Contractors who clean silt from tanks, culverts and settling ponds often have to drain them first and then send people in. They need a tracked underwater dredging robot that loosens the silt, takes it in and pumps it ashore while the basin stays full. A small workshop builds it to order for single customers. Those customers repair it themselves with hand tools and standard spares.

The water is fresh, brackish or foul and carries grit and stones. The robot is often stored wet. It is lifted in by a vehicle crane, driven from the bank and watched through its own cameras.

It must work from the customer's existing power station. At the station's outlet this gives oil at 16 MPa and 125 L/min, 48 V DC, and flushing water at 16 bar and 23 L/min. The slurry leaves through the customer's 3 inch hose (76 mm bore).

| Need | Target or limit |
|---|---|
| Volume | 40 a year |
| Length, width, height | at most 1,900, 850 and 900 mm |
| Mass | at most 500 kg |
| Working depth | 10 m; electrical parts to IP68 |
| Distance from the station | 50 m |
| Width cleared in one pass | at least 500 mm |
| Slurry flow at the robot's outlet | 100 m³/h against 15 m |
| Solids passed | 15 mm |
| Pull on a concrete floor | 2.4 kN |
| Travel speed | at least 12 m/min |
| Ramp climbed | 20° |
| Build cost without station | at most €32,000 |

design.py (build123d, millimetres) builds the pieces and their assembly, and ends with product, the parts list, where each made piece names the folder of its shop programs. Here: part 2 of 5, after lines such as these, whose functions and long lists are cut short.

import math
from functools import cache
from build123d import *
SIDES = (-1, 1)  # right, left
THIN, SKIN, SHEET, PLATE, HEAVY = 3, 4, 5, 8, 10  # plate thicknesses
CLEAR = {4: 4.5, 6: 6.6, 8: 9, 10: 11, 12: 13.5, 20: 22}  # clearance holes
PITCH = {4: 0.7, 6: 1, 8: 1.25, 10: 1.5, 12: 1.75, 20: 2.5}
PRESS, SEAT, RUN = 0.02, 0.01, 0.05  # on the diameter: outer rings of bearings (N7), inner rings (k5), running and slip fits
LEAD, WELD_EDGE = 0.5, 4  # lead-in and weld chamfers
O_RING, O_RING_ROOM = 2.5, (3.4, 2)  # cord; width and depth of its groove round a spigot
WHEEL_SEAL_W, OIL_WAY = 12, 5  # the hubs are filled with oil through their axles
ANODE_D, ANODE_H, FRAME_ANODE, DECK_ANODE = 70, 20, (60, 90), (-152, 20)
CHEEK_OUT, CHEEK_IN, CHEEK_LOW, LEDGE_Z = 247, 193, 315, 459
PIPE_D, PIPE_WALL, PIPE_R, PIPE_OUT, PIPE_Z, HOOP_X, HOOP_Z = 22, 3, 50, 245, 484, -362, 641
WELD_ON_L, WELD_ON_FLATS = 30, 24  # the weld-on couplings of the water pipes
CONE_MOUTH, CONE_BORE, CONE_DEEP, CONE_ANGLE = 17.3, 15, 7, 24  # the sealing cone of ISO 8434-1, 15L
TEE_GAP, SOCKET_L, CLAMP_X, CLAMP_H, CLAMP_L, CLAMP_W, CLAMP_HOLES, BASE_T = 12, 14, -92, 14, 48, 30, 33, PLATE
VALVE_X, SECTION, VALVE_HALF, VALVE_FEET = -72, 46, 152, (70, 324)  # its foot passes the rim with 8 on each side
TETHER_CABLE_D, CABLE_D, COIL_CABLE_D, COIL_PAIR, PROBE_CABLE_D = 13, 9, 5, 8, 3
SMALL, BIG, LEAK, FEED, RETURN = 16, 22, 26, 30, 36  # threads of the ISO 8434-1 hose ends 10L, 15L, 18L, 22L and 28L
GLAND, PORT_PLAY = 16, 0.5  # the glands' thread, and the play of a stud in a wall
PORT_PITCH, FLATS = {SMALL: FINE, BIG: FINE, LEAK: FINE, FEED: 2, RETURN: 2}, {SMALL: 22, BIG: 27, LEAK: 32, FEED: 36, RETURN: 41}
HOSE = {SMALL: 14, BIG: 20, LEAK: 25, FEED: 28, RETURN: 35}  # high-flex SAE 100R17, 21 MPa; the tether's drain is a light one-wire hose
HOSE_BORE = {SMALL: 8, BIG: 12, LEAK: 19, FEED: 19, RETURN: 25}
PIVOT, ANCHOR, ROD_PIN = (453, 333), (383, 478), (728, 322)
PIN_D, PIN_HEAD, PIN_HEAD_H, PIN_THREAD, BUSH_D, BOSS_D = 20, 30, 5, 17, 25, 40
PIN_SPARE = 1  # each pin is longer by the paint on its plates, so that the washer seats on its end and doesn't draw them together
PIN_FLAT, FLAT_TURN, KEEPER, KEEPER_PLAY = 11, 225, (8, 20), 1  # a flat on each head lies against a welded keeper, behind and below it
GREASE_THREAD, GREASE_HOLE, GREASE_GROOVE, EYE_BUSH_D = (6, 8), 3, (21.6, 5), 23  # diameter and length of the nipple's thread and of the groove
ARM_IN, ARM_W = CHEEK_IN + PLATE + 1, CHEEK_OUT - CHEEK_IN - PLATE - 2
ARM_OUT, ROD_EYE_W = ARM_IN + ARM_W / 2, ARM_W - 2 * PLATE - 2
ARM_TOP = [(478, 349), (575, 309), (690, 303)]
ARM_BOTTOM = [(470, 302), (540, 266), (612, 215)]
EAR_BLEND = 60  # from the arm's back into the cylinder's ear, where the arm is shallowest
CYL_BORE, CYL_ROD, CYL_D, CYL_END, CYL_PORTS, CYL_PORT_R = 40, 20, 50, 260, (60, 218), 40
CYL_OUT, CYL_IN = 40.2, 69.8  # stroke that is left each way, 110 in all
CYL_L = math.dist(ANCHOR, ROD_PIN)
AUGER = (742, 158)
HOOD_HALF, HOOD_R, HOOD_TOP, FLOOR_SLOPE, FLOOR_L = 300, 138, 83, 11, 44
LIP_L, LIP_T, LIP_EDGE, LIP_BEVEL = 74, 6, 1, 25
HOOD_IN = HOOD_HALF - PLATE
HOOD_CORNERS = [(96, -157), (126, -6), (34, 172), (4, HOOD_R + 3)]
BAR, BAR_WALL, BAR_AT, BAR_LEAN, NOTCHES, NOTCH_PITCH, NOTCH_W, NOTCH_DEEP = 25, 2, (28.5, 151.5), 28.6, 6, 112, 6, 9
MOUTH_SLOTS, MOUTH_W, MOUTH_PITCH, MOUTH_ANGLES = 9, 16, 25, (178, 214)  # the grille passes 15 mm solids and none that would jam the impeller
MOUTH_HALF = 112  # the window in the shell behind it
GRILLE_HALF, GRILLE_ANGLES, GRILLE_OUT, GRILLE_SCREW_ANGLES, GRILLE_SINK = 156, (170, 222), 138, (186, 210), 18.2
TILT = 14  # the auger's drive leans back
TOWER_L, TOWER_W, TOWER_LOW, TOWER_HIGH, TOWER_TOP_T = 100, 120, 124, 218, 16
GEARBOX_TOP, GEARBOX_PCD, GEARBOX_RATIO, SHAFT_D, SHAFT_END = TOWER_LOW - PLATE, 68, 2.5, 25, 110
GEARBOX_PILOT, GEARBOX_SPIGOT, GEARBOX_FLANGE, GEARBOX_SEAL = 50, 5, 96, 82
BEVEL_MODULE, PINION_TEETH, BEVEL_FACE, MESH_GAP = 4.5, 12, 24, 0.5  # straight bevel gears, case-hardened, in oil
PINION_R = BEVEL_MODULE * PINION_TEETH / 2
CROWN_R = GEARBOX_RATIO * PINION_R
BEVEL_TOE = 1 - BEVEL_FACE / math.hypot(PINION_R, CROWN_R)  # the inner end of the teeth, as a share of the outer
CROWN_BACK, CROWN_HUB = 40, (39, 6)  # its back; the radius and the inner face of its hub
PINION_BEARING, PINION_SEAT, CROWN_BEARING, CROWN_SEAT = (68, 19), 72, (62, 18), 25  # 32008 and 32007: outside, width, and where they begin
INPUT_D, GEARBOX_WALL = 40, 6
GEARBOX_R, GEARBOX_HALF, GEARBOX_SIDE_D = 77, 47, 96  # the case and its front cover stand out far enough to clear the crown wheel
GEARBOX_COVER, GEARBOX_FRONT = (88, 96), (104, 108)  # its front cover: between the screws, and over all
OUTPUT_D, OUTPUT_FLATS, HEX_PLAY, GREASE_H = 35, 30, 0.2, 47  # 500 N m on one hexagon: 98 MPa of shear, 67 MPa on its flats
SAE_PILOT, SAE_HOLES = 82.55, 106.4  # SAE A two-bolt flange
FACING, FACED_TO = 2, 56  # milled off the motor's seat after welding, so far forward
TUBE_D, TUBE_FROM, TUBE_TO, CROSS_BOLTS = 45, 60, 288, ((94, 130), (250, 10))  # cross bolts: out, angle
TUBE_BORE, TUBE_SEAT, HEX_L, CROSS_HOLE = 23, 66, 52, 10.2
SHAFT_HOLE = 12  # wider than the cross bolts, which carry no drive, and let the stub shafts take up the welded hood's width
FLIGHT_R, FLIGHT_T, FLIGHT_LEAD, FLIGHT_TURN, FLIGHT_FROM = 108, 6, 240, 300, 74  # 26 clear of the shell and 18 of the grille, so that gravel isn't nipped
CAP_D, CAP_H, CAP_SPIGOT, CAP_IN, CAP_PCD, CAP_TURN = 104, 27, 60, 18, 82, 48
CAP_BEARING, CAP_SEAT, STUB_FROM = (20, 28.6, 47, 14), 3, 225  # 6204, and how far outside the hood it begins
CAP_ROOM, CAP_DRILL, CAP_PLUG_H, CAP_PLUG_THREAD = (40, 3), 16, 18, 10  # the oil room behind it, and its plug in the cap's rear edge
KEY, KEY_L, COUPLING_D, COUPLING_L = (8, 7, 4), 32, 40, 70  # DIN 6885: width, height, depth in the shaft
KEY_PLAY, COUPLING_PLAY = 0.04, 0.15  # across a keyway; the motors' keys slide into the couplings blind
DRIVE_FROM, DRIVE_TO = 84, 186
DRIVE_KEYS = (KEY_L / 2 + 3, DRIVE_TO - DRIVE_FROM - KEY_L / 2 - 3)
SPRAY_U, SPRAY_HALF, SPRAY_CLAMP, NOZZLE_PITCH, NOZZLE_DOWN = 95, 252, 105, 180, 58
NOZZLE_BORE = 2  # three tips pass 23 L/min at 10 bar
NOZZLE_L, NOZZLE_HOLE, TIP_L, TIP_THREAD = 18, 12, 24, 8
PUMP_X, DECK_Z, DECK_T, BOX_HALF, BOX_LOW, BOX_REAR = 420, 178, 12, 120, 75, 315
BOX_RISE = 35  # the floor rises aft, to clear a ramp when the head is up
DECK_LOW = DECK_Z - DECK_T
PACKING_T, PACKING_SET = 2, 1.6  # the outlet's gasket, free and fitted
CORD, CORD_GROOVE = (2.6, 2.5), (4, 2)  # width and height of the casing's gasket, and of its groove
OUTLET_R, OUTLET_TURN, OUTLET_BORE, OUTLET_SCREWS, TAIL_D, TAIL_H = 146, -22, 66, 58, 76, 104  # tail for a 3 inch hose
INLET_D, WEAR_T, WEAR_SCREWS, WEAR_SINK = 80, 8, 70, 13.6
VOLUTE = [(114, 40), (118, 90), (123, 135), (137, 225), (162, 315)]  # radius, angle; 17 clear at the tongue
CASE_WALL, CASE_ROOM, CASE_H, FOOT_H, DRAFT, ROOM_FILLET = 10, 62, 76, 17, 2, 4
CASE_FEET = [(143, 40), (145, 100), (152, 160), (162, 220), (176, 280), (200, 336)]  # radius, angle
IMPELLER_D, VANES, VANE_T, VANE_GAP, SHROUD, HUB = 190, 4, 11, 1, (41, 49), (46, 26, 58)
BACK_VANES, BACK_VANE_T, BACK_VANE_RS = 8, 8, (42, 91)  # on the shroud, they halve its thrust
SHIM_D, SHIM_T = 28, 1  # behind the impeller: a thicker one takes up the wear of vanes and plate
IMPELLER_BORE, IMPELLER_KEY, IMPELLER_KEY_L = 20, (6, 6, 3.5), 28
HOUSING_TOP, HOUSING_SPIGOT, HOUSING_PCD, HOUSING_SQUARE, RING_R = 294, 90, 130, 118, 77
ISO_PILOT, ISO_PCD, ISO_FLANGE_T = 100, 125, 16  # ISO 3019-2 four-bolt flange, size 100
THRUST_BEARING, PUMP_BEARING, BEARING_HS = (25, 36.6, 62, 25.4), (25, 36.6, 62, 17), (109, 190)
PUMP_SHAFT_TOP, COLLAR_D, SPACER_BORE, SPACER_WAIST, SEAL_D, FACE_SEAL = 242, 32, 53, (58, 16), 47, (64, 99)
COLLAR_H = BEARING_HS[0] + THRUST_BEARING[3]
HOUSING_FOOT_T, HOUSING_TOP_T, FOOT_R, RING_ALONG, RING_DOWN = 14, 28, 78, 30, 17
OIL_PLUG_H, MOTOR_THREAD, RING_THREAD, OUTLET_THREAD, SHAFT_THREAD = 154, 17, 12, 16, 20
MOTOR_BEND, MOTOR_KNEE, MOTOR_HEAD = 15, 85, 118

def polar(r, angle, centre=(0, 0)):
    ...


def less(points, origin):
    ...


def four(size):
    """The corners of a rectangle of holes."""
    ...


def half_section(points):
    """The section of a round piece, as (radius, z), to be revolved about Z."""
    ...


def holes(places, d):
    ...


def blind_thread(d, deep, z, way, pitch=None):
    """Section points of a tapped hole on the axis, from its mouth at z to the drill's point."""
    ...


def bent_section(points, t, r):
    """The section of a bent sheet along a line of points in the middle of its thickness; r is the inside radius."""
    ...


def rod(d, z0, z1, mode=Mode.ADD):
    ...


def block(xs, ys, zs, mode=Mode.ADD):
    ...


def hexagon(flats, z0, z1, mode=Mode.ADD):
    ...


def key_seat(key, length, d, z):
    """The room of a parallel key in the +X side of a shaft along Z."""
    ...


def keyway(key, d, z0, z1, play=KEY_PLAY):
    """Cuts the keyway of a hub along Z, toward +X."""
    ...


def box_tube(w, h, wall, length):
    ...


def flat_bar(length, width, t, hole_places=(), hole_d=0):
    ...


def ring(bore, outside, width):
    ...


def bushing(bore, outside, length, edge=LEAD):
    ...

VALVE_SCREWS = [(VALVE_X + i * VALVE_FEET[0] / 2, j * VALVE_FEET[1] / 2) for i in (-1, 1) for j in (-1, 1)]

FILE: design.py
def make_relief_valve():
    """Lets a burst hose's 125 L/min out of the body at under 1 bar; the lid yields at 3.8. Its knob lets the pressure off before the lid is undone."""
    with BuildPart() as valve:
        rod(RETURN, -SOCKET_STUD, 0)
        hexagon(46, 0, 12)
        rod(44, 12, 36)
        rod(6, 36, 42)
        rod(16, 42, 47)
        rod(HOSE_BORE[RETURN], -SOCKET_STUD, 10, Mode.SUBTRACT)
        with Locations(*[Pos(0, 0, 24) * Rot(0, 0, 60 * k) * Rot(0, 90, 0) for k in range(6)]):
            rod(12, 14, 23, Mode.SUBTRACT)
    return valve.part


# Swivel hose elbows on the valve bank: (x, y, height, heading, size).
VALVE_PORTS = {"right track A": (0, -2 * SECTION, 154, 175, SMALL), "right track B": (-30, -2 * SECTION, 124, 160, SMALL),
               "left track A": (0, -SECTION, 150, 170, SMALL), "left track B": (-30, -SECTION, 122, 155, SMALL),
               "pump A": (30, 0, 120, -25, BIG), "pump B": (0, 0, 180, 42, BIG),
               "auger A": (0, SECTION, 146, 5, SMALL), "auger B": (30, SECTION, 108, 5, SMALL),
               "lift A": (0, 2 * SECTION, 142, 30, SMALL), "lift B": (30, 2 * SECTION, 112, 10, SMALL),
               "pressure": (10, -133, 160, 180, FEED), "return": (-20, 133, 172, 228, RETURN),
               "pump drain": (30, 136, 166, 20, SMALL), "drain": (-66, 137, 181, 208, LEAK),
               "right track drain": (-30, -136, 116, 175, SMALL), "left track drain": (-30, 0, 122, 160, SMALL)}
VALVE_MOUTH, COIL_H, COIL_X = {SMALL: 44, BIG: 58, LEAK: 66, FEED: 76, RETURN: 86}, 38, 92


def valve_mouth(x, y, high, heading, size):
    return Pos(x, y, high) * Rot(0, 0, heading) * Rot(0, 90, 0) * Pos(0, 0, VALVE_MOUTH[size])


def make_valve_bank():
    """Five proportional sections between an inlet and an outlet plate, with a coil at each end of each spool."""
    with BuildPart() as bank:
        with Locations(*[(0, k * SECTION) for k in range(-2, 3)]):
            block((-52, 52), (-SECTION / 2 + 1, SECTION / 2 - 1), (0, 95))
            with Locations(Pos(0, 0, COIL_H) * Rot(0, 90, 0)):
                rod(40, -122, 122)
            for s in SIDES:
                block((s * COIL_X - 14, s * COIL_X + 14), (-14, 14), (COIL_H, COIL_H + 42))
        block((-48, 48), (-VALVE_HALF, VALVE_HALF), (0, 90))
        with Locations(VALVE_PORTS["drain"][:2]):  # the end of the drain gallery, with the case relief valve under it
            block((-16, 20), (-15, 15), (50, 90))
            hexagon(22, 28, 50)
        block((-48, 48), (-VALVE_FEET[1] / 2 - 12, VALVE_FEET[1] / 2 + 12), (0, 12))
        with Locations(*less(VALVE_SCREWS, (VALVE_X, 0))):
            rod(CLEAR[8], 0, 12, Mode.SUBTRACT)
        for x, y, high, heading, size in VALVE_PORTS.values():
            with Locations((x, y)):
                rod(size + 2, 90, high + size / 2 + 4)
            with Locations(valve_mouth(x, y, high, heading, size)):
                rod(size - 4, -VALVE_MOUTH[size], 0)
                rod(HOSE[size] + 6, -FERRULE_L[size], 0)
    return bank.part


def make_remote():
    with BuildPart() as case:
        block((-38, 38), (-135, 135), (0, 34))
        chamfer(edges().filter_by(Axis.Z), 12)
        block((-30, 30), (-120, 100), (31, 34), Mode.SUBTRACT)
    return case.part


def make_remote_keys():
    with BuildPart() as keys:
        block((-30, 30), (-120, 100), (31, 35))
        with Locations((0, -5)), GridLocations(28, 26, 2, 7):
            rod(17, 35, 38)
    return keys.part


def make_remote_switch():
    with BuildPart() as switch:
        rod(26, 0, 8)
        block((-4, 4), (-13, 13), (8, 22))
    return switch.part


def make_remote_stop():
    with BuildPart() as button:
        revolve(half_section([(0, 0), (8, 0), (8, 8), (15, 8), (15, 15), (11, 19), (0, 20)]), Axis.Z)
    return button.part


# ---------------------------------------------------------------- hose fittings

NUT_L, FERRULE_L = {SMALL: 16, BIG: 16, LEAK: 18, FEED: 20, RETURN: 21}, {SMALL: 28, BIG: 38, LEAK: 40, FEED: 46, RETURN: 52}
STUD_L, SOCKET_STUD, BULKHEAD_L, UNION_HEX, UNION_L, ENGAGE, LOCK_NUT = 12, 18, 30, 8, 20, 10, 8
TEE_BRANCH, GLAND_L, GLAND_KNEE = 30, 25, 16


def fitting_mouth(size, angle, reach=0):
    """Where the hose leaves a fitting, in the fitting's own frame; Z points along the hose."""
    r = size * (angle > 0)
    return Pos(r, 0, NUT_L[size] + 4) * Rot(0, angle, 0) * Pos(-r, 0, 4 + reach + FERRULE_L[size])


@cache
def make_fitting(size, angle, reach=0, port=0):
    """A crimped hose end, straight or bent toward +X, with a swivel nut, or with a stud of the thread port."""
    neck = NUT_L[size] + 4
    with BuildPart() as fitting:
        hexagon(FLATS[port or size], 0, NUT_L[size])
        rod(size - 6, NUT_L[size], neck)
        if angle:
            with BuildSketch(Plane.XY.offset(neck)):
                Circle(size / 2 - 3)
            revolve(axis=Axis((size, 0, neck), (0, 1, 0)), revolution_arc=angle)
        with Locations(fitting_mouth(size, angle, reach)):
            rod(size - 6, -4 - reach - FERRULE_L[size], -FERRULE_L[size])
            rod(HOSE[size] + 6, -FERRULE_L[size], 0)
            rod(HOSE[size], -FERRULE_L[size] + 6, 0, Mode.SUBTRACT)
        if port:
            rod(port, -STUD_L, 0)
        else:
            rod(size, 0, ENGAGE, Mode.SUBTRACT)
    return fitting.part


def cone_radius(deep):
    return CONE_MOUTH / 2 - deep * math.tan(math.radians(CONE_ANGLE / 2))


def cone_seat(z):
    """Cuts the sealing cone of ISO 8434-1 into an end that lies at z and faces +Z."""
    taper = (CONE_MOUTH - CONE_BORE) / 2 / math.tan(math.radians(CONE_ANGLE / 2))
    with BuildPart() as seat:
        revolve(half_section([(0, z - CONE_DEEP), (CONE_BORE / 2, z - CONE_DEEP), (CONE_BORE / 2, z - taper), (CONE_MOUTH / 2, z), (0, z)]), Axis.Z)
    add(seat.part, mode=Mode.SUBTRACT)


@cache
def make_water_fitting(angle, reach=0):
    """A hose end of the water line; its nut draws its nose, which carries an O-ring, into the cone."""
    with BuildPart() as fitting:
        add(make_fitting(BIG, angle, reach))
        rod(BIG, ENGAGE, ENGAGE + 1, Mode.SUBTRACT)
        revolve(half_section([(5, ENGAGE - 5), (cone_radius(5), ENGAGE - 5), (cone_radius(-1), ENGAGE + 1), (5, ENGAGE + 1)]), Axis.Z)
    return fitting.part


@cache
def make_weld_coupling():
    """An ISO 8434-1 weld-on coupling; z = 0 is its butt weld with the pipe."""
    with BuildPart() as coupling:
        rod(BIG, 0, WELD_ON_L)
        hexagon(WELD_ON_FLATS, WELD_ON_L - STUD_L - UNION_HEX, WELD_ON_L - STUD_L)
        rod(HOSE_BORE[BIG], 0, WELD_ON_L, Mode.SUBTRACT)
        cone_seat(WELD_ON_L)
    return coupling.part


@cache
def make_bulkhead(size):
    """An ISO 8434-1 bulkhead union; z = 0 is the face on the outside of the wall."""
    with BuildPart() as union:
        rod(size, -BULKHEAD_L, UNION_L)
        hexagon(FLATS[size], 0, UNION_HEX)
    return union.part


def make_water_tee():
    """A socket-weld tee for 22 mm pipe along Y, with a threaded branch along Z."""
    with BuildPart() as tee:
        with Locations(Rot(90, 0, 0)):
            rod(26, -TEE_GAP, TEE_GAP)
            for s in SIDES:
                rod(30, s * TEE_GAP, s * (TEE_GAP + SOCKET_L))
        rod(BIG, 0, TEE_BRANCH)
        rod(HOSE_BORE[BIG], 0, TEE_BRANCH, Mode.SUBTRACT)
        cone_seat(TEE_BRANCH)
        with Locations(Rot(90, 0, 0)):
            rod(PIPE_D - 2 * PIPE_WALL, -TEE_GAP, TEE_GAP, Mode.SUBTRACT)
            for s in SIDES:
                rod(PIPE_D + 0.3, s * TEE_GAP, s * (TEE_GAP + SOCKET_L), Mode.SUBTRACT)
    return tee.part


BANJO_H, BANJO_MOUTH, HOSE_TEE, HOSE_BRANCH = 20, 56, 42, 55


@cache
def make_banjo():
    with BuildPart() as banjo:
        rod(24, 0, BANJO_H)
        with Locations(Pos(0, 0, BANJO_H / 2) * Rot(0, 90, 0)):
            rod(11, 0, BANJO_MOUTH)
            rod(HOSE[SMALL] + 4, BANJO_MOUTH - 32, BANJO_MOUTH)
            rod(HOSE[SMALL], BANJO_MOUTH - 24, BANJO_MOUTH, Mode.SUBTRACT)
        rod(14.2, 0, BANJO_H, Mode.SUBTRACT)
    return banjo.part


@cache
def make_banjo_bolt():
    with BuildPart() as bolt:
        hexagon(24, 2, 9)
        rod(27, 0, 2)
        rod(14, -BANJO_H - 11, 0)
    return bolt.part


GLAND_DOME = [(0, 3.5), (7.6, 3.5), (7.6, 5.5), (10.6, 5.5), (10.6, 20), (7.6, GLAND_L), (0, GLAND_L)]
GLAND_BEND = Pos(6, 0, GLAND_KNEE) * Rot(0, 90, 0)


@cache
def make_gland():
    with BuildPart() as gland:
        rod(GLAND, -STUD_L, 0)
        hexagon(FLATS[GLAND], 0, 3.5)
        revolve(half_section(GLAND_DOME), Axis.Z)
        rod(CABLE_D, -STUD_L, GLAND_L, Mode.SUBTRACT)
    return gland.part


def make_elbow_gland():
    """A potted cable penetrator whose cable leaves along +X."""
    with BuildPart() as gland:
        rod(GLAND, -STUD_L, GLAND_KNEE + 9)
        fillet(edges().sort_by(Axis.Z)[-1], 4)
        hexagon(FLATS[GLAND], 0, 3.5)
        dome = revolve(half_section(GLAND_DOME), Axis.Z, mode=Mode.PRIVATE)
        with Locations(GLAND_BEND):
            rod(13, -6, 4)
            add(dome)
    return gland.part


def make_tether_socket():
    """A keyed bulkhead socket for the tether's plug."""
    with BuildPart() as socket:
        rod(GLAND, -SOCKET_STUD, 0)
        hexagon(22, 0, 8)
        rod(20, 8, 28)
        rod(15, 12, 28, Mode.SUBTRACT)
        block((TETHER_CABLE_D / 2, 8), (-1, 1), (12, 26))
        rod(CABLE_D, -SOCKET_STUD, 0, Mode.SUBTRACT)
    return socket.part


# ---------------------------------------------------------------- head lift

@cache
def make_arm_plate():
    """About the auger's axis; its front edge lies on the hood."""
    pivot, pin = less([PIVOT, ROD_PIN], AUGER)
    top, bottom = less(ARM_TOP, AUGER), less(ARM_BOTTOM, AUGER)
    with BuildPart() as plate:
        with BuildSketch():
            with BuildLine():
                eye = CenterArc(pivot, 28, 70, 195)
                back = FilletPolyline(eye @ 0, top[1], top[2], radius=200)
                ear = CenterArc(pin, 20, 150, -160)
                belly = FilletPolyline(eye @ 1, *bottom[1:], radius=200)
                Line(top[2], ear @ 0)
                Polyline(ear @ 1, (0, 0), bottom[2])
            make_face()
            fillet(vertices().sort_by_distance((*top[2], 0))[0], EAR_BLEND)
            holes([(0, 0)], 2 * HOOD_R)
            holes([pivot], BOSS_D + 0.3)
            holes([pin], PIN_D)
        extrude(amount=PLATE)
    return plate.part


def arm_web(points, inward):
    line = [(x, z + inward) for x, z in less(points, AUGER)]
    with BuildPart() as web:
        extrude(bent_section(line, SKIN, 200), amount=ARM_W - 2 * PLATE)
    return web.part


@cache
def make_arm_top():
    return arm_web(ARM_TOP, -3)


@cache
def make_arm_bottom():
    return arm_web(ARM_BOTTOM, 5)


@cache
def make_arm_boss():
    """Its ends are chamfered for the welds, which are dressed flush."""
    return bushing(BUSH_D, BOSS_D, ARM_W, WELD_EDGE)


def bush_blank():
    return bushing(PIN_D + 2 * RUN, BUSH_D + 0.06, ARM_W)


@cache
def make_pivot_bush():
    """Its bore closes to a running fit when it is pressed in; a groove spreads the grease round the pin."""
    with BuildPart() as bush:
        add(bush_blank())
        with Locations((0, 0, (ARM_W - GREASE_GROOVE[1]) / 2)):
            rod(GREASE_GROOVE[0], 0, GREASE_GROOVE[1], Mode.SUBTRACT)
    return bush.part


@cache
def make_eye_bush(length):
    """The wrapped bronze bush in a cylinder's eye."""
    with BuildPart() as bush:
        rod(EYE_BUSH_D, -length / 2, length / 2)
        rod(PIN_D + RUN, -length / 2, length / 2, Mode.SUBTRACT)
        rod(PIN_D + 1, -GREASE_GROOVE[1] / 2, GREASE_GROOVE[1] / 2, Mode.SUBTRACT)
    return bush.part


def pin(grip):
    """The grease goes from the nipple in its head to the middle of the bush; the end screw shuts the way."""
    r, head, length = (PIN_D - RUN) / 2, PIN_HEAD / 2, grip + PIN_SPARE
    with BuildPart() as part:
        revolve(half_section([(0, PIN_HEAD_H), (head - 1, PIN_HEAD_H), (head, PIN_HEAD_H - 1), (head, 0), (r, 0), (r, 1 - length), (r - 1, -length),
                              *blind_thread(8, PIN_THREAD, -length, 1)]), Axis.Z)
        block((PIN_FLAT, head), (-head, head), (0, PIN_HEAD_H), Mode.SUBTRACT)
        rod(OIL_WAY, -length, PIN_HEAD_H, Mode.SUBTRACT)
        rod(GREASE_THREAD[0], PIN_HEAD_H - GREASE_THREAD[1], PIN_HEAD_H, Mode.SUBTRACT)
        with Locations(Pos(0, 0, -length / 2) * Rot(0, 90, 0)):
            rod(GREASE_HOLE, 0, PIN_D, Mode.SUBTRACT)
    return part.part


@cache
def make_grease_nipple():
    with BuildPart() as nipple:
        rod(GREASE_THREAD[0], -5.5, 0)
        hexagon(7, 0, 3)
        revolve(half_section([(0, 3), (3, 3), (2.2, 5), (2.2, 6), (3.2, 7), (3.2, 8), (2, 10), (0, 10)]), Axis.Z)
    return nipple.part


@cache
def make_pin_keeper():
    return flat_bar(*KEEPER, PIN_HEAD_H)


@cache
def make_pivot_pin():
    return pin(CHEEK_OUT + PLATE - CHEEK_IN)


@cache
def make_rod_pin():
    return pin(ARM_W)


PISTON = (115, 185)  # along the barrel
PISTON_END_D, PISTON_END_L = 32, 20  # its stepped ends leave the ports open to the end of the stroke


@cache
def make_cylinder_barrel():
    """Along Z from its eye; the pin lies along Y and the ports face +X."""
    with BuildPart() as barrel:
        revolve(half_section([(0, 10), (14, 10), (14, 28), (CYL_D / 2 - 3, 33), (CYL_D / 2, 40), (CYL_D / 2, CYL_END - 2), (CYL_D / 2 - 2, CYL_END),
                              (0, CYL_END)]), Axis.Z)
        with Locations((0, 0, CYL_END - 22)):
            add(ring(CYL_D - 2, CYL_D + 2, 1.5), mode=Mode.SUBTRACT)  # the seam of its gland
        Cylinder(18, ARM_W, rotation=(90, 0, 0))
        Cylinder(EYE_BUSH_D / 2, ARM_W, rotation=(90, 0, 0), mode=Mode.SUBTRACT)
        with Locations(*[Pos(0, 0, z) * Rot(0, 90, 0) for z in CYL_PORTS]):
            rod(26, 0, CYL_PORT_R)
            rod(14, CYL_PORT_R - 14, CYL_PORT_R, Mode.SUBTRACT)
            rod(5, 0, CYL_PORT_R, Mode.SUBTRACT)
        rod(CYL_BORE, PISTON[0] - CYL_IN, PISTON[1] + CYL_OUT, Mode.SUBTRACT)
        rod(CYL_ROD + RUN, PISTON[1], CYL_END, Mode.SUBTRACT)
    return barrel.part


@cache
def make_cylinder_rod():
    with BuildPart() as piston_rod:
        rod(PISTON_END_D, *PISTON)
        rod(CYL_BORE - RUN, PISTON[0] + PISTON_END_L, PISTON[1] - PISTON_END_L)
        rod(CYL_ROD, PISTON[1], CYL_L - 12)
        with Locations(Pos(0, 0, CYL_L) * Rot(90, 0, 0)):
            Cylinder(17, ROD_EYE_W)
            Cylinder(EYE_BUSH_D / 2, ARM_W, mode=Mode.SUBTRACT)
    return piston_rod.part


# ---------------------------------------------------------------- hood and auger

CAP_HOLES = [polar(CAP_PCD / 2, CAP_TURN + 90 * k) for k in range(4)]
GEARBOX_HOLES = [polar(GEARBOX_PCD / 2, 45 + 90 * k) for k in range(4)]
SAE_SCREWS = [polar(SAE_HOLES / 2, a) for a in (-45, 135)]
HORN_HOLES = [(SPRAY_U + x, y) for x, y in four((CLAMP_HOLES, 2 * SPRAY_CLAMP))]  # under the clamps' threads
HEX_TURN = CROSS_BOLTS[0][1] - 30  # the bolt passes through two flats
GRILLE_R = HOOD_R - SKIN - PLATE
GRILLE_SLOTS = [(k - (MOUTH_SLOTS - 1) / 2) * MOUTH_PITCH for k in range(MOUTH_SLOTS)]
GRILLE_SCREWS = [Rot(0, 0, a) * Pos(GRILLE_R, 0, s * GRILLE_OUT) * Rot(0, -90, 0) for a in GRILLE_SCREW_ANGLES for s in SIDES]
HEX_PILOT = OUTPUT_FLATS + 1
FLOOR_ANGLE = 270 - FLOOR_SLOPE  # where the round back runs out into the floor
NOTCH_ANGLE = 90 + TILT + math.degrees(math.asin((TOWER_L / 2 + 0.5) / (HOOD_R - SKIN)))


@cache
def make_hood_side():
    with BuildPart() as plate:
        with BuildSketch():
            with BuildLine():
                back = CenterArc((0, 0), HOOD_R + 3, 95, FLOOR_ANGLE - 95)
                Polyline(back @ 1, *HOOD_CORNERS, back @ 0)
            make_face()
            fillet(vertices().filter_by(lambda v: v.X > 20), 3)
            holes([(0, 0)], CAP_SPIGOT + 1)  # the cap lines itself up with the auger
            holes(CAP_HOLES, 8)
        extrude(amount=PLATE)
    return plate.part


def sector(a, b):
    with BuildSketch() as wedge:
        Polygon((0, 0), polar(2 * HOOD_R, a), polar(2 * HOOD_R, (a + b) / 2), polar(2 * HOOD_R, b), align=None)
    return wedge.sketch


def rolled_shell():
    with BuildPart() as shell:
        with BuildSketch():
            with BuildLine():
                outer = CenterArc((0, 0), HOOD_R, HOOD_TOP, FLOOR_ANGLE - HOOD_TOP)
                inner = CenterArc((0, 0), HOOD_R - SKIN, HOOD_TOP, FLOOR_ANGLE - HOOD_TOP)
                Polyline(outer @ 1, outer @ 1 + (outer % 1) * FLOOR_L, inner @ 1 + (inner % 1) * FLOOR_L, inner @ 1)
                Line(inner @ 0, outer @ 0)
            make_face()
        extrude(amount=HOOD_IN, both=True)
        extrude(sector(HOOD_TOP - 5, NOTCH_ANGLE), amount=TOWER_W / 2, both=True, mode=Mode.SUBTRACT)
        extrude(sector(*MOUTH_ANGLES), amount=MOUTH_HALF, both=True, mode=Mode.SUBTRACT)
    return shell.part


def make_hood_shell():
    with BuildPart() as shell:
        add(rolled_shell())
        with Locations(*GRILLE_SCREWS):
            rod(CLEAR[8], -2 * PLATE, 0, Mode.SUBTRACT)
    return shell.part


def make_grille():
    """It lies on the shell round the window. With its four screws out it slides round under the auger, and the suction box is open."""
    with BuildPart() as grille:
        with BuildSketch():
            Circle(GRILLE_R + PLATE)
            Circle(GRILLE_R, mode=Mode.SUBTRACT)
            add(sector(*GRILLE_ANGLES), mode=Mode.INTERSECT)
        extrude(amount=GRILLE_HALF, both=True)
        slot = extrude(sector(*MOUTH_ANGLES), amount=MOUTH_W / 2, both=True, mode=Mode.PRIVATE)
        with Locations(*[(0, 0, z) for z in GRILLE_SLOTS]):
            add(slot, mode=Mode.SUBTRACT)
        fillet(edges().filter_by(GeomType.LINE).filter_by(Plane.XY), PLATE / 2)
        with Locations(*[place * Pos(0, 0, 1) for place in GRILLE_SCREWS]):
            CounterSinkHole(CLEAR[8] / 2, GRILLE_SINK / 2 + 1, 2 * PLATE, 90)
    return grille.part


def make_hood_lip():
    """The scraping edge; it is bevelled on top."""
    with BuildPart() as lip:
        Box(LIP_L, 2 * HOOD_IN, LIP_T, align=(Align.MIN, Align.CENTER, Align.MIN))
        with BuildSketch(Plane.XZ):
            Polygon((LIP_L, LIP_EDGE), (LIP_L, LIP_T), (LIP_L - (LIP_T - LIP_EDGE) / math.tan(math.radians(LIP_BEVEL)), LIP_T), align=None)
        extrude(amount=HOOD_IN, both=True, mode=Mode.SUBTRACT)
    return lip.part


def make_top_bar():
    with BuildPart() as bar:
        with Locations(Pos(-HOOD_IN, 0, 0) * Rot(0, 90, 0)):
            add(box_tube(BAR, BAR, BAR_WALL, 2 * HOOD_IN))
        with BuildSketch(Plane.XY.offset(BAR / 2)):
            with Locations((0, BAR / 2)), GridLocations(NOTCH_PITCH, 0, NOTCHES, 1):
                SlotOverall(2 * NOTCH_DEEP + NOTCH_W, NOTCH_W, rotation=90)
        extrude(amount=-NOTCH_DEEP, mode=Mode.SUBTRACT)
    return bar.part


def make_tower():
    with BuildPart() as tower:
        add(box_tube(TOWER_L, TOWER_W, SHEET, TOWER_HIGH - TOWER_LOW))
        with Locations(Pos(0, 0, GREASE_H) * Rot(-90, 0, 0)):
            rod(10, 0, TOWER_W, Mode.SUBTRACT)  # fills it with grease
    return tower.part


def make_tower_base():
    with BuildPart() as plate:
        with BuildSketch():
            RectangleRounded(TOWER_L, TOWER_W, 2 * SHEET)
            holes([(0, 0)], GEARBOX_PILOT + RUN)
            holes(GEARBOX_HOLES, CLEAR[8])
        extrude(amount=PLATE)
    return plate.part

def make_tower_top():
    """Carries the orbital motor, and on two horns the clamps of the spray bar."""
    a, b, c = TOWER_L / 2 + 4, TOWER_W / 2 + 2, CLAMP_W / 2
    half = [(-a, b), (10, b), (SPRAY_U - 34, SPRAY_CLAMP + c), (SPRAY_U + CLAMP_L / 2, SPRAY_CLAMP + c), (SPRAY_U + CLAMP_L / 2, SPRAY_CLAMP - c),
            (SPRAY_U - 25, SPRAY_CLAMP - c), (a, b + 8)]
    with BuildPart() as plate:
        with BuildSketch():
            Polygon(*half, *[(x, -y) for x, y in half[::-1]], align=None)
            fillet(vertices(), 4)
            holes([(0, 0)], SAE_PILOT + RUN)
            holes(SAE_SCREWS, 12)
            holes(HORN_HOLES, CLEAR[6])
        extrude(amount=TOWER_TOP_T + FACING)
        block((-a, FACED_TO), (-SPRAY_CLAMP - c, SPRAY_CLAMP + c), (TOWER_TOP_T, TOWER_TOP_T + FACING), Mode.SUBTRACT)
        rod(SAE_PILOT + 2 * O_RING_ROOM[0], TOWER_TOP_T - O_RING_ROOM[1], TOWER_TOP_T, Mode.SUBTRACT)
    return plate.part


def make_gearbox_case():
    """Bevel gearbox of a tiller: the output lies along Y, the input along Z."""
    neck, side = PINION_BEARING[0] / 2 + GEARBOX_WALL, GEARBOX_HALF + 1
    with BuildPart() as case:
        with Locations(Rot(90, 0, 0)):
            rod(2 * GEARBOX_R, -GEARBOX_HALF, GEARBOX_HALF)
            fillet(edges().filter_by(GeomType.CIRCLE), GEARBOX_WALL)
            rod(GEARBOX_SIDE_D, -side, side)
            rod(54, 2 - TUBE_FROM, TUBE_FROM - 2)
            with PolarLocations(GEARBOX_SIDE_D / 2 - 7, 4, start_angle=45):
                hexagon(10, -side - 4, side + 4)
        with BuildSketch(Plane.YZ.offset(GEARBOX_R - 4)):
            RectangleRounded(GEARBOX_COVER[0], GEARBOX_FRONT[1] - 4, GEARBOX_WALL)
        extrude(amount=-30)
        for x, t in ((GEARBOX_R - 15, 10), (GEARBOX_R - 4, 5)):  # the flange and, beyond a seam, the front cover with its bulging sides
            with BuildSketch(Plane.YZ.offset(x)):
                Ellipse(GEARBOX_FRONT[0] / 2, 100)
                Rectangle(*GEARBOX_FRONT, mode=Mode.INTERSECT)
                with Locations(*four(GEARBOX_COVER)):
                    Circle(8)
            extrude(amount=t)
        with Locations(*[Pos(GEARBOX_R + 1, y, z) * Rot(0, 90, 0) for y, z in four(GEARBOX_COVER)]):
            hexagon(10, 0, 4)
        rod(2 * neck, 30, GEARBOX_TOP)
        for z, half in ((62, side), (88, neck + 3)):  # the bosses and screws on the sides of its neck
            with Locations(Pos(0, 0, z) * Rot(90, 0, 0)):
                rod(16, -half, half)
                hexagon(10, -half - 4, half + 4)
        with BuildSketch(*[Plane.XZ.offset(y) for y in (-15, -5, 5, 15)]):
            Polygon((-neck - 14, 50), (GEARBOX_R - 7, 50), (neck + 4, GEARBOX_TOP - 12), (-neck - 4, GEARBOX_TOP - 12), align=None)
        extrude(amount=2, both=True)
        with BuildSketch(Plane.XY.offset(GEARBOX_TOP)):
            Circle(GEARBOX_FLANGE / 2)
        extrude(amount=-17)
        rod(GEARBOX_PILOT, GEARBOX_TOP, GEARBOX_TOP + GEARBOX_SPIGOT)
        chamfer(edges().sort_by(Axis.Z)[-1], 1)
        with Locations((0, 0, GEARBOX_TOP - O_RING_ROOM[1])):
            add(ring(GEARBOX_SEAL, GEARBOX_SEAL + 2 * O_RING_ROOM[0], O_RING_ROOM[1]), mode=Mode.SUBTRACT)
        with Locations(*GEARBOX_HOLES):
            rod(8, GEARBOX_TOP - 14, GEARBOX_TOP, Mode.SUBTRACT)
        rod(INPUT_D + RUN, 0, GEARBOX_TOP + GEARBOX_SPIGOT, Mode.SUBTRACT)
        rod(PINION_BEARING[0] - 2, 0, PINION_SEAT, Mode.SUBTRACT)
        rod(PINION_BEARING[0] + RUN, PINION_SEAT - RUN, PINION_SEAT + PINION_BEARING[1] + RUN, Mode.SUBTRACT)
        seat, shoulder, wall = (CROWN_BEARING[0] + RUN) / 2, CROWN_SEAT + CROWN_BEARING[1] + 0.2, GEARBOX_HALF - GEARBOX_WALL
        room = [(0, shoulder), (seat, shoulder), (seat, CROWN_SEAT + 1), (seat + GEARBOX_WALL, CROWN_SEAT + 1), (seat + GEARBOX_WALL, wall),
                (GEARBOX_R - GEARBOX_WALL, wall)]
        with BuildSketch():
            Polygon(*[(r, -y) for r, y in room], *room[::-1], align=None)
        revolve(axis=Axis.Y, mode=Mode.SUBTRACT)
        with Locations(Rot(90, 0, 0)):
            rod(OUTPUT_D + RUN, -TUBE_FROM, TUBE_FROM, Mode.SUBTRACT)
    return case.part


def make_gearbox_input():
    """The pinion as its pitch cone, with its taper roller bearing; above that its hollow shaft runs in a needle bearing."""
    toe = BEVEL_TOE * CROWN_R
    with BuildPart() as shaft:
        revolve(half_section([(0, toe), (BEVEL_TOE * PINION_R - MESH_GAP, toe), (PINION_R - MESH_GAP, CROWN_R), (PINION_R - 3, PINION_SEAT),
                              (0, PINION_SEAT)]), Axis.Z)
        rod(PINION_BEARING[0], PINION_SEAT, PINION_SEAT + PINION_BEARING[1])
        rod(INPUT_D, PINION_SEAT, GEARBOX_TOP)
        rod(SHAFT_D, DRIVE_FROM, GEARBOX_TOP, Mode.SUBTRACT)
        keyway(KEY, SHAFT_D, DRIVE_FROM, GEARBOX_TOP)
    return shaft.part


def cross_hole(out, angle, d):
    with Locations(Pos(0, 0, out) * Rot(0, 0, angle) * Rot(0, 90, 0)):
        rod(d, -TUBE_D, TUBE_D, Mode.SUBTRACT)


def make_gearbox_output():
    """The crown wheel as its pitch cone, between two taper roller bearings."""
    with BuildPart() as shaft:
        rod(OUTPUT_D, -TUBE_FROM, TUBE_FROM)
        with Locations(Rot(0, 0, HEX_TURN)):
            hexagon(OUTPUT_FLATS, -SHAFT_END, SHAFT_END)
        chamfer(edges().group_by(Axis.Z)[0] + edges().group_by(Axis.Z)[-1], 1)
        revolve(half_section([(0, CROWN_HUB[1]), CROWN_HUB, (BEVEL_TOE * CROWN_R, BEVEL_TOE * PINION_R), (CROWN_R, PINION_R), (CROWN_R, CROWN_BACK),
                              (CROWN_HUB[0], CROWN_BACK), (CROWN_HUB[0], CROWN_SEAT), (0, CROWN_SEAT)]), Axis.Z)
        for s in SIDES:
            rod(CROWN_BEARING[0], s * CROWN_SEAT, s * (CROWN_SEAT + CROWN_BEARING[1]))
            cross_hole(s * CROSS_BOLTS[0][0], CROSS_BOLTS[0][1], SHAFT_HOLE)
    return shaft.part


ROTOR = (60, 16, 66)  # the turning group inside a motor: diameter, from, to
ORBITAL_PORTS = [Pos(-50, 0, z) * Rot(0, -90, 0) for z in (66, 30)]


def make_orbital_motor():
    with BuildPart() as motor:
        revolve(half_section([(0, -6), (SAE_PILOT / 2, -6), (SAE_PILOT / 2, 0), (42, 0), (42, 76), (48, 80), (48, 104), (47, 105), (48, 106), (48, 134),
                              (47, 135), (48, 136), (48, 143), (45, 146), (0, 146)]), Axis.Z)
        with BuildSketch():
            with Locations(Rot(0, 0, -45)):
                SlotCenterToCenter(SAE_HOLES, 26)
            Circle(45)
            holes(SAE_SCREWS, CLEAR[12])
        extrude(amount=14)
        block((-50, -20), (-18, 18), (14, 82))
        with PolarLocations(35, 7):
            hexagon(13, 146, 153)
        hexagon(17, 146, 151)
        with Locations(*ORBITAL_PORTS):
            rod(BIG, -STUD_L - 2, 0, Mode.SUBTRACT)
        rod(SHAFT_D + RUN, -6, 20, Mode.SUBTRACT)
        rod(ROTOR[0] + 0.2, ROTOR[1] - RUN, ROTOR[2] + RUN, Mode.SUBTRACT)
    return motor.part


@cache
def make_motor_shaft():
    """The keyed 25 mm shaft of a hydraulic motor, with its key."""
    with BuildPart() as shaft:
        rod(SHAFT_D - 0.02, -46, ROTOR[1])
        rod(*ROTOR)
        add(key_seat(KEY, KEY_L, SHAFT_D, -27))
    return shaft.part


def make_drive_shaft():
    r, length = (SHAFT_D - RUN) / 2, DRIVE_TO - DRIVE_FROM
    with BuildPart() as shaft:
        revolve(half_section([(0, 0), (r - 1, 0), (r, 1), (r, length - 1), (r - 1, length), (0, length)]), Axis.Z)
        for z in DRIVE_KEYS:
            add(key_seat(KEY, KEY_L, SHAFT_D, z), mode=Mode.SUBTRACT)
    return shaft.part


@cache
def make_coupling():
    with BuildPart() as sleeve:
        add(bushing(SHAFT_D + 0.02, COUPLING_D, COUPLING_L))
        keyway(KEY, SHAFT_D, 0, COUPLING_L, COUPLING_PLAY)
        with Locations(Pos(0, 0, COUPLING_L / 4) * Rot(0, -90, 0)):
            rod(6, 0, COUPLING_D, Mode.SUBTRACT)
    return sleeve.part


def turned_tube():
    with BuildPart() as tube:
        inner, outer = ([(TUBE_BORE / 2, TUBE_SEAT), (seat, TUBE_SEAT), (seat, LEAD), (seat + LEAD, 0), (TUBE_D / 2, 0)]
                        for seat in (HEX_PILOT / 2, (SHAFT_D + RUN) / 2))
        revolve(half_section(inner + [(r, TUBE_TO - TUBE_FROM - z) for r, z in outer[::-1]]), Axis.Z)
    return tube.part


def auger_tube(s):
    """Along Z; s: the side, which sets the hand of the hexagon and the cross holes."""
    with BuildPart() as tube:
        add(turned_tube())
        with Locations(Rot(0, 0, s * HEX_TURN)):
            hexagon(OUTPUT_FLATS + HEX_PLAY, 0, HEX_L, Mode.SUBTRACT)
        for out, angle in CROSS_BOLTS:
            cross_hole(out - TUBE_FROM, s * angle, CROSS_HOLE)
    return tube.part


def make_right_auger_tube():
    return auger_tube(-1)


def make_left_auger_tube():
    return auger_tube(1)


def flight_face(s, side, over=0):
    """The upper (side 1) or lower (-1) face of a flight along Z, of the hand s; over: how far it runs on past its edges."""
    rise, rows = FLIGHT_LEAD / (2 * math.pi), []
    for i in range(9):
        r = TUBE_D / 2 - over + (FLIGHT_R - TUBE_D / 2 + 2 * over) * i / 8
        lean = math.atan2(rise, r)
        turn, lift = side * FLIGHT_T / 2 * math.sin(lean) / r, side * FLIGHT_T / 2 * math.cos(lean)
        angles = [math.radians(-over + (FLIGHT_TURN + 2 * over) * k / 40) for k in range(41)]
        rows.append([Vector(r * math.cos(a - turn), s * r * math.sin(a - turn), rise * a + lift) for a in angles])
    return Face.make_surface_from_array_of_points(rows, tol=0.005)


def flight(s):
    angles = [-10 + (FLIGHT_TURN + 20) * k / 40 for k in range(41)]
    helices = [Edge.make_spline([Vector(*polar(r, s * a), FLIGHT_LEAD * a / 360) for a in angles], parameters=list(range(41)))
               for r in (TUBE_D / 2 + 0.02, FLIGHT_R)]
    with BuildPart() as part:
        thicken(Face.make_surface_from_curves(*helices), amount=FLIGHT_T / 2, both=True)
        extrude(sector(s * FLIGHT_TURN, s * 360), amount=FLIGHT_LEAD, both=True, mode=Mode.SUBTRACT)
    return part.part


def make_right_flight():
    return flight(-1)


def make_left_flight():
    return flight(1)


@cache
def make_stub_shaft():
    """The seal goes on over the 20 degree lead-in at its inner end, on a fitting sleeve that covers the cross hole."""
    r, seat, shoulder = (SHAFT_D - 0.02) / 2, (CAP_BEARING[0] + SEAT) / 2, HOOD_HALF + CAP_SEAT - STUB_FROM
    end = shoulder + CAP_BEARING[3]
    with BuildPart() as shaft:
        revolve(half_section([(0, 0), (r - 1.5, 0), (r, 4), (r, shoulder), (seat, shoulder), (seat, end - LEAD), (seat - LEAD, end), (0, end)]), Axis.Z)
        cross_hole(CROSS_BOLTS[1][0] - STUB_FROM, 0, SHAFT_HOLE)
    return shaft.part


CAP_PLUG = Rot(0, 0, CAP_TURN + 135) * Pos(CAP_D / 2, 0, CAP_PLUG_H) * Rot(0, 90, 0)


@cache
def make_bearing_cap():
    """Its spigot reaches over the auger's tube as a labyrinth before the mud seal; it is filled with oil, so that depth presses no slurry in."""
    seat, spigot, shoulder = (CAP_BEARING[2] - PRESS) / 2, CAP_SPIGOT / 2, CAP_SEAT + CAP_BEARING[3]
    room, floor = CAP_ROOM[0] / 2, shoulder + CAP_ROOM[1]
    with BuildPart() as cap:
        revolve(half_section([(0, CAP_H), (CAP_D / 2 - 2, CAP_H), (CAP_D / 2, CAP_H - 2), (CAP_D / 2, 0), (spigot, 0), (spigot, 1 - CAP_IN),
                              (spigot - 1, -CAP_IN), (seat + LEAD, -CAP_IN), (seat, LEAD - CAP_IN), (seat, shoulder), (room, shoulder), (room, floor),
                              (CAP_DRILL / 2, floor), (CAP_DRILL / 2, floor + 1), (0, floor + 1)]), Axis.Z)
        with Locations(*[(x, y, CAP_H) for x, y in CAP_HOLES]):
            Hole(CLEAR[8] / 2)
        port = revolve(half_section([(0, 0), *blind_thread(10, CAP_PLUG_THREAD, 0, -1, 1)]), Axis.Z, mode=Mode.PRIVATE)
        with Locations(CAP_PLUG):
            add(port, mode=Mode.SUBTRACT)
            rod(OIL_WAY, room - CAP_D / 2 - 2, 0, Mode.SUBTRACT)
    return cap.part


def make_spray_bar():
    half = SPRAY_HALF - WELD_ON_L
    with BuildPart() as bar:
        rod(PIPE_D, -half, half)
        rod(PIPE_D - 2 * PIPE_WALL, -half, half, Mode.SUBTRACT)
        with Locations(*[Pos(0, 0, k * NOZZLE_PITCH) * Rot(0, 90, 0) for k in (-1, 0, 1)]):
            rod(NOZZLE_HOLE, 0, PIPE_D, Mode.SUBTRACT)
    return bar.part


@cache
def make_nozzle():
    """The welded boss that the tip screws into."""
    core, spigot, deep = (10 - PITCH[10]) / 2, NOZZLE_HOLE / 2 - 0.1, NOZZLE_L - TIP_THREAD - 4
    with BuildPart() as nozzle:
        revolve(half_section([(core, -3), (spigot, -3), (spigot, 0), (9, 0), (9, NOZZLE_L), (5, NOZZLE_L), (5, deep), (core, deep)]), Axis.Z)
    return nozzle.part


@cache
def make_nozzle_tip():
    with BuildPart() as tip:
        revolve(half_section([(0, -TIP_THREAD), (5, -TIP_THREAD), (5, 0), (6.5, 0), (6.5, 14), (4, TIP_L), (0, TIP_L)]), Axis.Z)
        hexagon(15, 5, 12)
        rod(NOZZLE_BORE, -TIP_THREAD, TIP_L, Mode.SUBTRACT)
    return tip.part


# ---------------------------------------------------------------- slurry pump

BOX_FLOOR = [(BOX_REAR, DECK_LOW), (BOX_REAR, 140), (BOX_REAR + 60, BOX_LOW + BOX_RISE + SKIN / 2),
             (AUGER[0] - math.sqrt(HOOD_R ** 2 - (AUGER[1] - BOX_LOW - SKIN) ** 2) - 0.3, BOX_LOW + SKIN / 2)]
WEAR_HOLES = [(0, s * WEAR_SCREWS) for s in SIDES]
HOUSING_HOLES = [polar(HOUSING_PCD / 2, 90 * k - OUTLET_TURN) for k in range(4)]
OUTLET_HOLES = [(OUTLET_R, s * OUTLET_SCREWS) for s in SIDES]


@cache
def make_box_side():
    with BuildPart() as plate:
        with BuildSketch():
            Polygon(*less([(BOX_REAR - 7, DECK_LOW), (BOX_REAR - 7, 136), (BOX_REAR + 58, BOX_LOW + BOX_RISE - 5),
                           (BOX_FLOOR[-1][0] + 15, BOX_LOW - 7), (AUGER[0], DECK_LOW)], AUGER), align=None)
            holes([(0, 0)], 2 * HOOD_R)
        extrude(amount=SHEET)
    return plate.part


def make_box_floor():
    with BuildPart() as floor:
        extrude(bent_section(less(BOX_FLOOR, AUGER), SKIN, SKIN), amount=BOX_HALF - SHEET, both=True)
    return floor.part


def make_pump_deck():
    front = AUGER[0] - math.sqrt(HOOD_R ** 2 - (DECK_LOW - AUGER[1]) ** 2) - PUMP_X
    with BuildPart() as deck:
        with BuildSketch():
            Polygon((front, BOX_HALF + 8), (45, 162), (-85, 158), (-180, 45), (-180, -65), (-65, -196), (70, -198), (front, -160), align=None)
            fillet(vertices().filter_by(lambda v: v.X < 100), 30)
            holes([(0, 0)], INLET_D)
            holes([polar(WEAR_SCREWS, OUTLET_TURN + s * 90) for s in SIDES], 6)
            holes([DECK_ANODE], 8)
            holes([polar(r, a + OUTLET_TURN) for r, a in CASE_FEET], 10)
        extrude(amount=DECK_T)
    return deck.part


def wear_blank():
    with BuildPart() as plate:
        with BuildSketch():
            add(volute(CASE_WALL))
            add(casing_feet())
            holes([(0, 0)], INLET_D)
            holes([polar(*foot) for foot in CASE_FEET], CLEAR[10])
        extrude(amount=WEAR_T)
    return plate.part


def make_wear_plate():
    """The pump's renewable floor: it lies under the whole volute, and the casing stands on it metal to metal."""
    with BuildPart() as plate:
        add(wear_blank())
        with Locations(*[(x, y, WEAR_T) for x, y in WEAR_HOLES]):
            CounterSinkHole(CLEAR[6] / 2, WEAR_SINK / 2, counter_sink_angle=90)
    return plate.part


def casing_feet():
    with BuildSketch() as feet:
        for r, a in CASE_FEET:
            with Locations(Location(polar(r - 12, a), a)):
                SlotCenterToCenter(24, 28)
    return feet.sketch


def volute(grow):
    """The spiral of the casing, out to the pocket under the outlet, grown by so much."""
    p = [polar(r + grow, a) for r, a in VOLUTE]
    with BuildSketch() as outline:
        with BuildLine():
            arc = ThreePointArc(*p[:3])
            for point in p[3:]:
                arc = TangentArc(arc @ 1, point, tangent=arc % 1)
            mouth = CenterArc((OUTLET_R, 0), OUTLET_BORE / 2 + 2 + grow, -15, 105)
            RadiusArc(p[-1], mouth @ 0, -170)
            Line(mouth @ 1, p[0])
        make_face()
    return outline.sketch


def casing_form(stock=0):
    """The outside of the casting, with its feet and a rib for the outlet's screw; stock: left on top and bottom."""
    wall = Pos(0, 0, FOOT_H) * volute(CASE_WALL).face()
    with BuildPart() as form:
        with BuildSketch(Plane.XY.offset(-stock)):
            add(volute(CASE_WALL))
            with Locations((OUTLET_R, OUTLET_SCREWS - 20)):
                SlotCenterToCenter(40, 34, rotation=90)
        extrude(amount=CASE_H + 2 * stock, taper=DRAFT)
        with BuildSketch(Plane.XY.offset(-stock)):
            add(casing_feet())
        extrude(amount=FOOT_H + stock, taper=DRAFT)
        fillet(edges().filter_by(lambda e: e.length > 5 and all(wall.distance_to(e @ f) < 1e-3 for f in (0.2, 0.8))), 2)
    return form.part


def casing_room():
    with BuildPart() as room:
        extrude(volute(0), amount=CASE_ROOM, taper=DRAFT)
        fillet(edges().group_by(Axis.Z)[-1], ROOM_FILLET)
    return room.part


def cord_ring(width, high):
    """A band along the middle of the casing's wall."""
    middle = volute(CASE_WALL / 2).wire()
    with BuildPart() as band:
        with BuildSketch():
            add(Face(middle.offset_2d(width / 2)))
            add(Face(middle.offset_2d(-width / 2)), mode=Mode.SUBTRACT)
        extrude(amount=high)
    return band.part


def make_pump_casing():
    with BuildPart() as casing:
        add(casing_form())
        add(casing_room(), mode=Mode.SUBTRACT)
        add(cord_ring(*CORD_GROOVE), mode=Mode.SUBTRACT)
        rod(HOUSING_SPIGOT + RUN, CASE_ROOM, CASE_H, Mode.SUBTRACT)
        rod(HOUSING_SPIGOT + 2 * O_RING_ROOM[0], CASE_H - O_RING_ROOM[1], CASE_H, Mode.SUBTRACT)
        with Locations((OUTLET_R, 0)):
            rod(OUTLET_BORE - 2, CASE_ROOM - ROOM_FILLET, CASE_H, Mode.SUBTRACT)
        with Locations(*HOUSING_HOLES, OUTLET_HOLES[0]):
            rod(10, CASE_ROOM, CASE_H, Mode.SUBTRACT)
        with Locations(OUTLET_HOLES[1]):
            add(revolve(half_section([(0, CASE_H), *blind_thread(10, OUTLET_THREAD, CASE_H, -1)]), Axis.Z, mode=Mode.PRIVATE), mode=Mode.SUBTRACT)
        with Locations(*[polar(r, a) for r, a in CASE_FEET]):
            rod(CLEAR[10], 0, FOOT_H, Mode.SUBTRACT)
    return casing.part


def make_casing_gasket():
    return cord_ring(*CORD)


def impeller(stock=0):
    """Semi-open, with backward-curved vanes under the shroud; stock: left on the faces that are milled."""
    lean, r, hub = math.tan(math.radians(DRAFT)), IMPELLER_D / 2, HUB[0] / 2
    with BuildSketch(Plane.XY.offset(SHROUD[0])) as vane:
        SlotArc(ThreePointArc(polar(44, 0), polar(68, -42), polar(r - 9, -88), mode=Mode.PRIVATE), VANE_T)
    with BuildPart() as part:
        low, high = HUB[1] - stock, HUB[2] + stock
        revolve(half_section([(0, low), (hub - (SHROUD[0] - 4 - low) * lean, low), (hub, SHROUD[0] - 4), (hub + 4, SHROUD[0]), (r, SHROUD[0]),
                              (r - 0.3, SHROUD[1]),
                              (hub + 4, SHROUD[1]), (hub, SHROUD[1] + 4), (hub - (high - SHROUD[1] - 4) * lean, high), (0, high)]), Axis.Z)
        blade = extrude(vane.sketch, amount=SHROUD[0] - VANE_GAP + stock, dir=(0, 0, -1), taper=DRAFT, mode=Mode.PRIVATE)
        with PolarLocations(0, VANES):
            add(blade)
        roots = edges().filter_by(lambda e: abs(e.center().Z - SHROUD[0]) < 1e-4 and hub + 5 < math.hypot(*list(e @ 0.5)[:2]) < r - 0.5)
        fillet(roots, 2)
        with BuildSketch(Plane.XY.offset(SHROUD[1])):
            with PolarLocations(sum(BACK_VANE_RS) / 2, BACK_VANES):
                SlotOverall(BACK_VANE_RS[1] - BACK_VANE_RS[0], BACK_VANE_T)
        extrude(amount=HUB[2] - SHROUD[1], taper=DRAFT)
        fillet(edges().filter_by(lambda e: abs(e.center().Z - SHROUD[1]) < 1e-4 and hub + 5 < math.hypot(*list(e @ 0.5)[:2]) < r - 0.5), 2)
    return part.part


def make_impeller():
    with BuildPart() as part:
        add(impeller())
        rod(IMPELLER_BORE + 0.02, *HUB[1:], Mode.SUBTRACT)
        keyway(IMPELLER_KEY, IMPELLER_BORE, *HUB[1:])
    return part.part


HOUSING_SEAT = [(FOOT_R, CASE_H + HOUSING_FOOT_T), (53, CASE_H + HOUSING_FOOT_T)]  # turned, under the screws' heads
HOUSING_SKIN = [(53, CASE_H + 18), (46, CASE_H + 21), (43, CASE_H + 28), (43, 164), (53, 219),
                *[(r, HOUSING_TOP - HOUSING_TOP_T - down) for r, down in ((53, 15), (56, 7), (62, 2), (RING_R, 0))]]
ISO_HOLES = [polar(ISO_PCD / 2, 90 * k) for k in range(4)]
RING_PLACES = [Rot(0, 0, -45) * Location(Plane((s * RING_ALONG, s * HOUSING_SQUARE / 2, HOUSING_TOP - RING_DOWN), x_dir=(0, 0, -1), z_dir=(0, s, 0)))
               for s in SIDES]


def square_flange(low, high):
    """What is taken off the round top of the bearing housing to leave it square, with its corners on X and Y."""
    with BuildPart() as waste:
        with BuildSketch(Plane.XY.offset(low)):
            Circle(2 * RING_R)
            Rectangle(HOUSING_SQUARE, HOUSING_SQUARE, rotation=45, mode=Mode.SUBTRACT)
        extrude(amount=high - low)
    return waste.part


HOUSING_BORE = [(ISO_PILOT / 2 + O_RING_ROOM[0], HOUSING_TOP), (ISO_PILOT / 2 + O_RING_ROOM[0], HOUSING_TOP - O_RING_ROOM[1]),
                ((ISO_PILOT + RUN) / 2, HOUSING_TOP - O_RING_ROOM[1]),
                ((ISO_PILOT + RUN) / 2, HOUSING_TOP - 9), (PUMP_BEARING[2] / 2 + 1, HOUSING_TOP - 9), (PUMP_BEARING[2] / 2, HOUSING_TOP - 11),
                (PUMP_BEARING[2] / 2, BEARING_HS[0]), (SPACER_BORE / 2, BEARING_HS[0]), (SPACER_BORE / 2, BEARING_HS[0] - 3), (21, BEARING_HS[0] - 3),
                (21, FACE_SEAL[1]), (SEAL_D / 2, FACE_SEAL[1]), (SEAL_D / 2, FACE_SEAL[0] + 1), (SEAL_D / 2 + 1, FACE_SEAL[0])]
HOUSING_FOOT = [(HOUSING_SPIGOT / 2 - 1, FACE_SEAL[0]), (HOUSING_SPIGOT / 2, FACE_SEAL[0] + 1), (HOUSING_SPIGOT / 2, CASE_H), (FOOT_R, CASE_H)]
FOOT_HOLES = [polar(HOUSING_PCD / 2, 45 + 90 * k) for k in range(4)]


def make_bearing_housing():
    with BuildPart() as housing:
        revolve(half_section(HOUSING_FOOT + HOUSING_SEAT + HOUSING_SKIN + [(RING_R, HOUSING_TOP)] + HOUSING_BORE), Axis.Z)
        add(square_flange(HOUSING_TOP - 40, HOUSING_TOP), mode=Mode.SUBTRACT)
        with Locations(*FOOT_HOLES):
            rod(CLEAR[10], CASE_H, CASE_H + 20, Mode.SUBTRACT)
        thread = revolve(half_section([(0, 0), *blind_thread(10, MOTOR_THREAD, 0, -1)]), Axis.Z, mode=Mode.PRIVATE)
        with Locations(*[(x, y, HOUSING_TOP) for x, y in ISO_HOLES]):
            add(thread, mode=Mode.SUBTRACT)
        thread = revolve(half_section([(0, 0), *blind_thread(8, RING_THREAD, 0, -1)]), Axis.Z, mode=Mode.PRIVATE)
        with Locations(*RING_PLACES):
            add(thread, mode=Mode.SUBTRACT)
        with Locations(Pos(0, 0, OIL_PLUG_H) * Rot(0, -90, 0)):
            rod(10, 0, 50, Mode.SUBTRACT)  # fills the oil bath of the face seal and the lower bearing
    return housing.part


PUMP_KEY_H, IMPELLER_KEY_H = PUMP_SHAFT_TOP - KEY_L / 2 - 3, (HUB[1] + HUB[2]) / 2


def make_pump_shaft():
    low, seat, r, end = (IMPELLER_BORE - 0.02) / 2, (SHAFT_D + SEAT) / 2, (SHAFT_D - 0.02) / 2, HUB[1] + 0.5
    a, b, shoulder = COLLAR_H, BEARING_HS[1], HUB[2] + SHIM_T
    with BuildPart() as shaft:
        revolve(half_section([(low - LEAD, end), (low, end + LEAD), (low, shoulder), (r - 1, shoulder), (r, shoulder + 2), (r, BEARING_HS[0] - 1),
                              (seat, BEARING_HS[0]), (seat, a), (COLLAR_D / 2, a), (COLLAR_D / 2, b), (seat, b),
                              (seat, b + PUMP_BEARING[3]), (r, b + PUMP_BEARING[3] + 1), (r, PUMP_SHAFT_TOP - 1), (r - 1, PUMP_SHAFT_TOP), (0, PUMP_SHAFT_TOP),
                              *blind_thread(8, SHAFT_THREAD, end, 1)[::-1]]), Axis.Z)
        add(key_seat(KEY, KEY_L, SHAFT_D, PUMP_KEY_H), mode=Mode.SUBTRACT)
        add(key_seat(IMPELLER_KEY, IMPELLER_KEY_L, IMPELLER_BORE, IMPELLER_KEY_H), mode=Mode.SUBTRACT)
    return shaft.part


def make_bearing_spacer():
    """Keeps the bearings down; it ends 0.2 under the motor's pilot, so that the flange seats."""
    return bushing(SPACER_BORE, PUMP_BEARING[2] - 0.2, HOUSING_TOP - 8.2 - BEARING_HS[1] - PUMP_BEARING[3])


def spacer_blank():
    return bushing(SPACER_BORE, PUMP_BEARING[2] - 0.2, BEARING_HS[1] - COLLAR_H)


def make_short_spacer():
    """Its waist and hole lead the oil in from the plug, however it is turned."""
    with BuildPart() as spacer:
        add(spacer_blank())
        with Locations((0, 0, OIL_PLUG_H - COLLAR_H - SPACER_WAIST[1] / 2)):
            add(ring(SPACER_WAIST[0], PUMP_BEARING[2], SPACER_WAIST[1]), mode=Mode.SUBTRACT)
        cross_hole(OIL_PLUG_H - COLLAR_H, 0, 10)
    return spacer.part


def outlet_shape(bore, t):
    with BuildPart() as flange:
        with BuildSketch():
            Circle(TAIL_D / 2 + 11)
            SlotCenterToCenter(2 * OUTLET_SCREWS, 32, rotation=90)
            holes([(0, 0)], bore)
            holes(less(OUTLET_HOLES, (OUTLET_R, 0)), CLEAR[10])
        extrude(amount=t)
    return flange.part


def make_outlet_flange():
    return outlet_shape(TAIL_D + 0.4, HEAVY)


def make_outlet_gasket():
    return outlet_shape(OUTLET_BORE, PACKING_T)


def make_hose_tail():
    r = TAIL_D / 2
    with BuildPart() as tail:
        revolve(half_section([(OUTLET_BORE / 2, 0), (r, 0), *[p for z in (TAIL_H - 60, TAIL_H - 20)
                                                              for p in ((r, z - 8), (r + 2, z - 2), (r + 2, z + 2), (r, z + 8))],
                              (r, TAIL_H - 2), (r - 2, TAIL_H), (OUTLET_BORE / 2, TAIL_H)]), Axis.Z)
    return tail.part


MOTOR_HEAD_AT = Pos(0, 0, MOTOR_KNEE) * Rot(0, -MOTOR_BEND, 0)
PISTON_PORTS = [MOTOR_HEAD_AT * Pos(0, s * 23, MOTOR_HEAD) for s in SIDES]
DRAIN_PORT = MOTOR_HEAD_AT * Pos(42, 0, 30) * Rot(0, 90, 0)
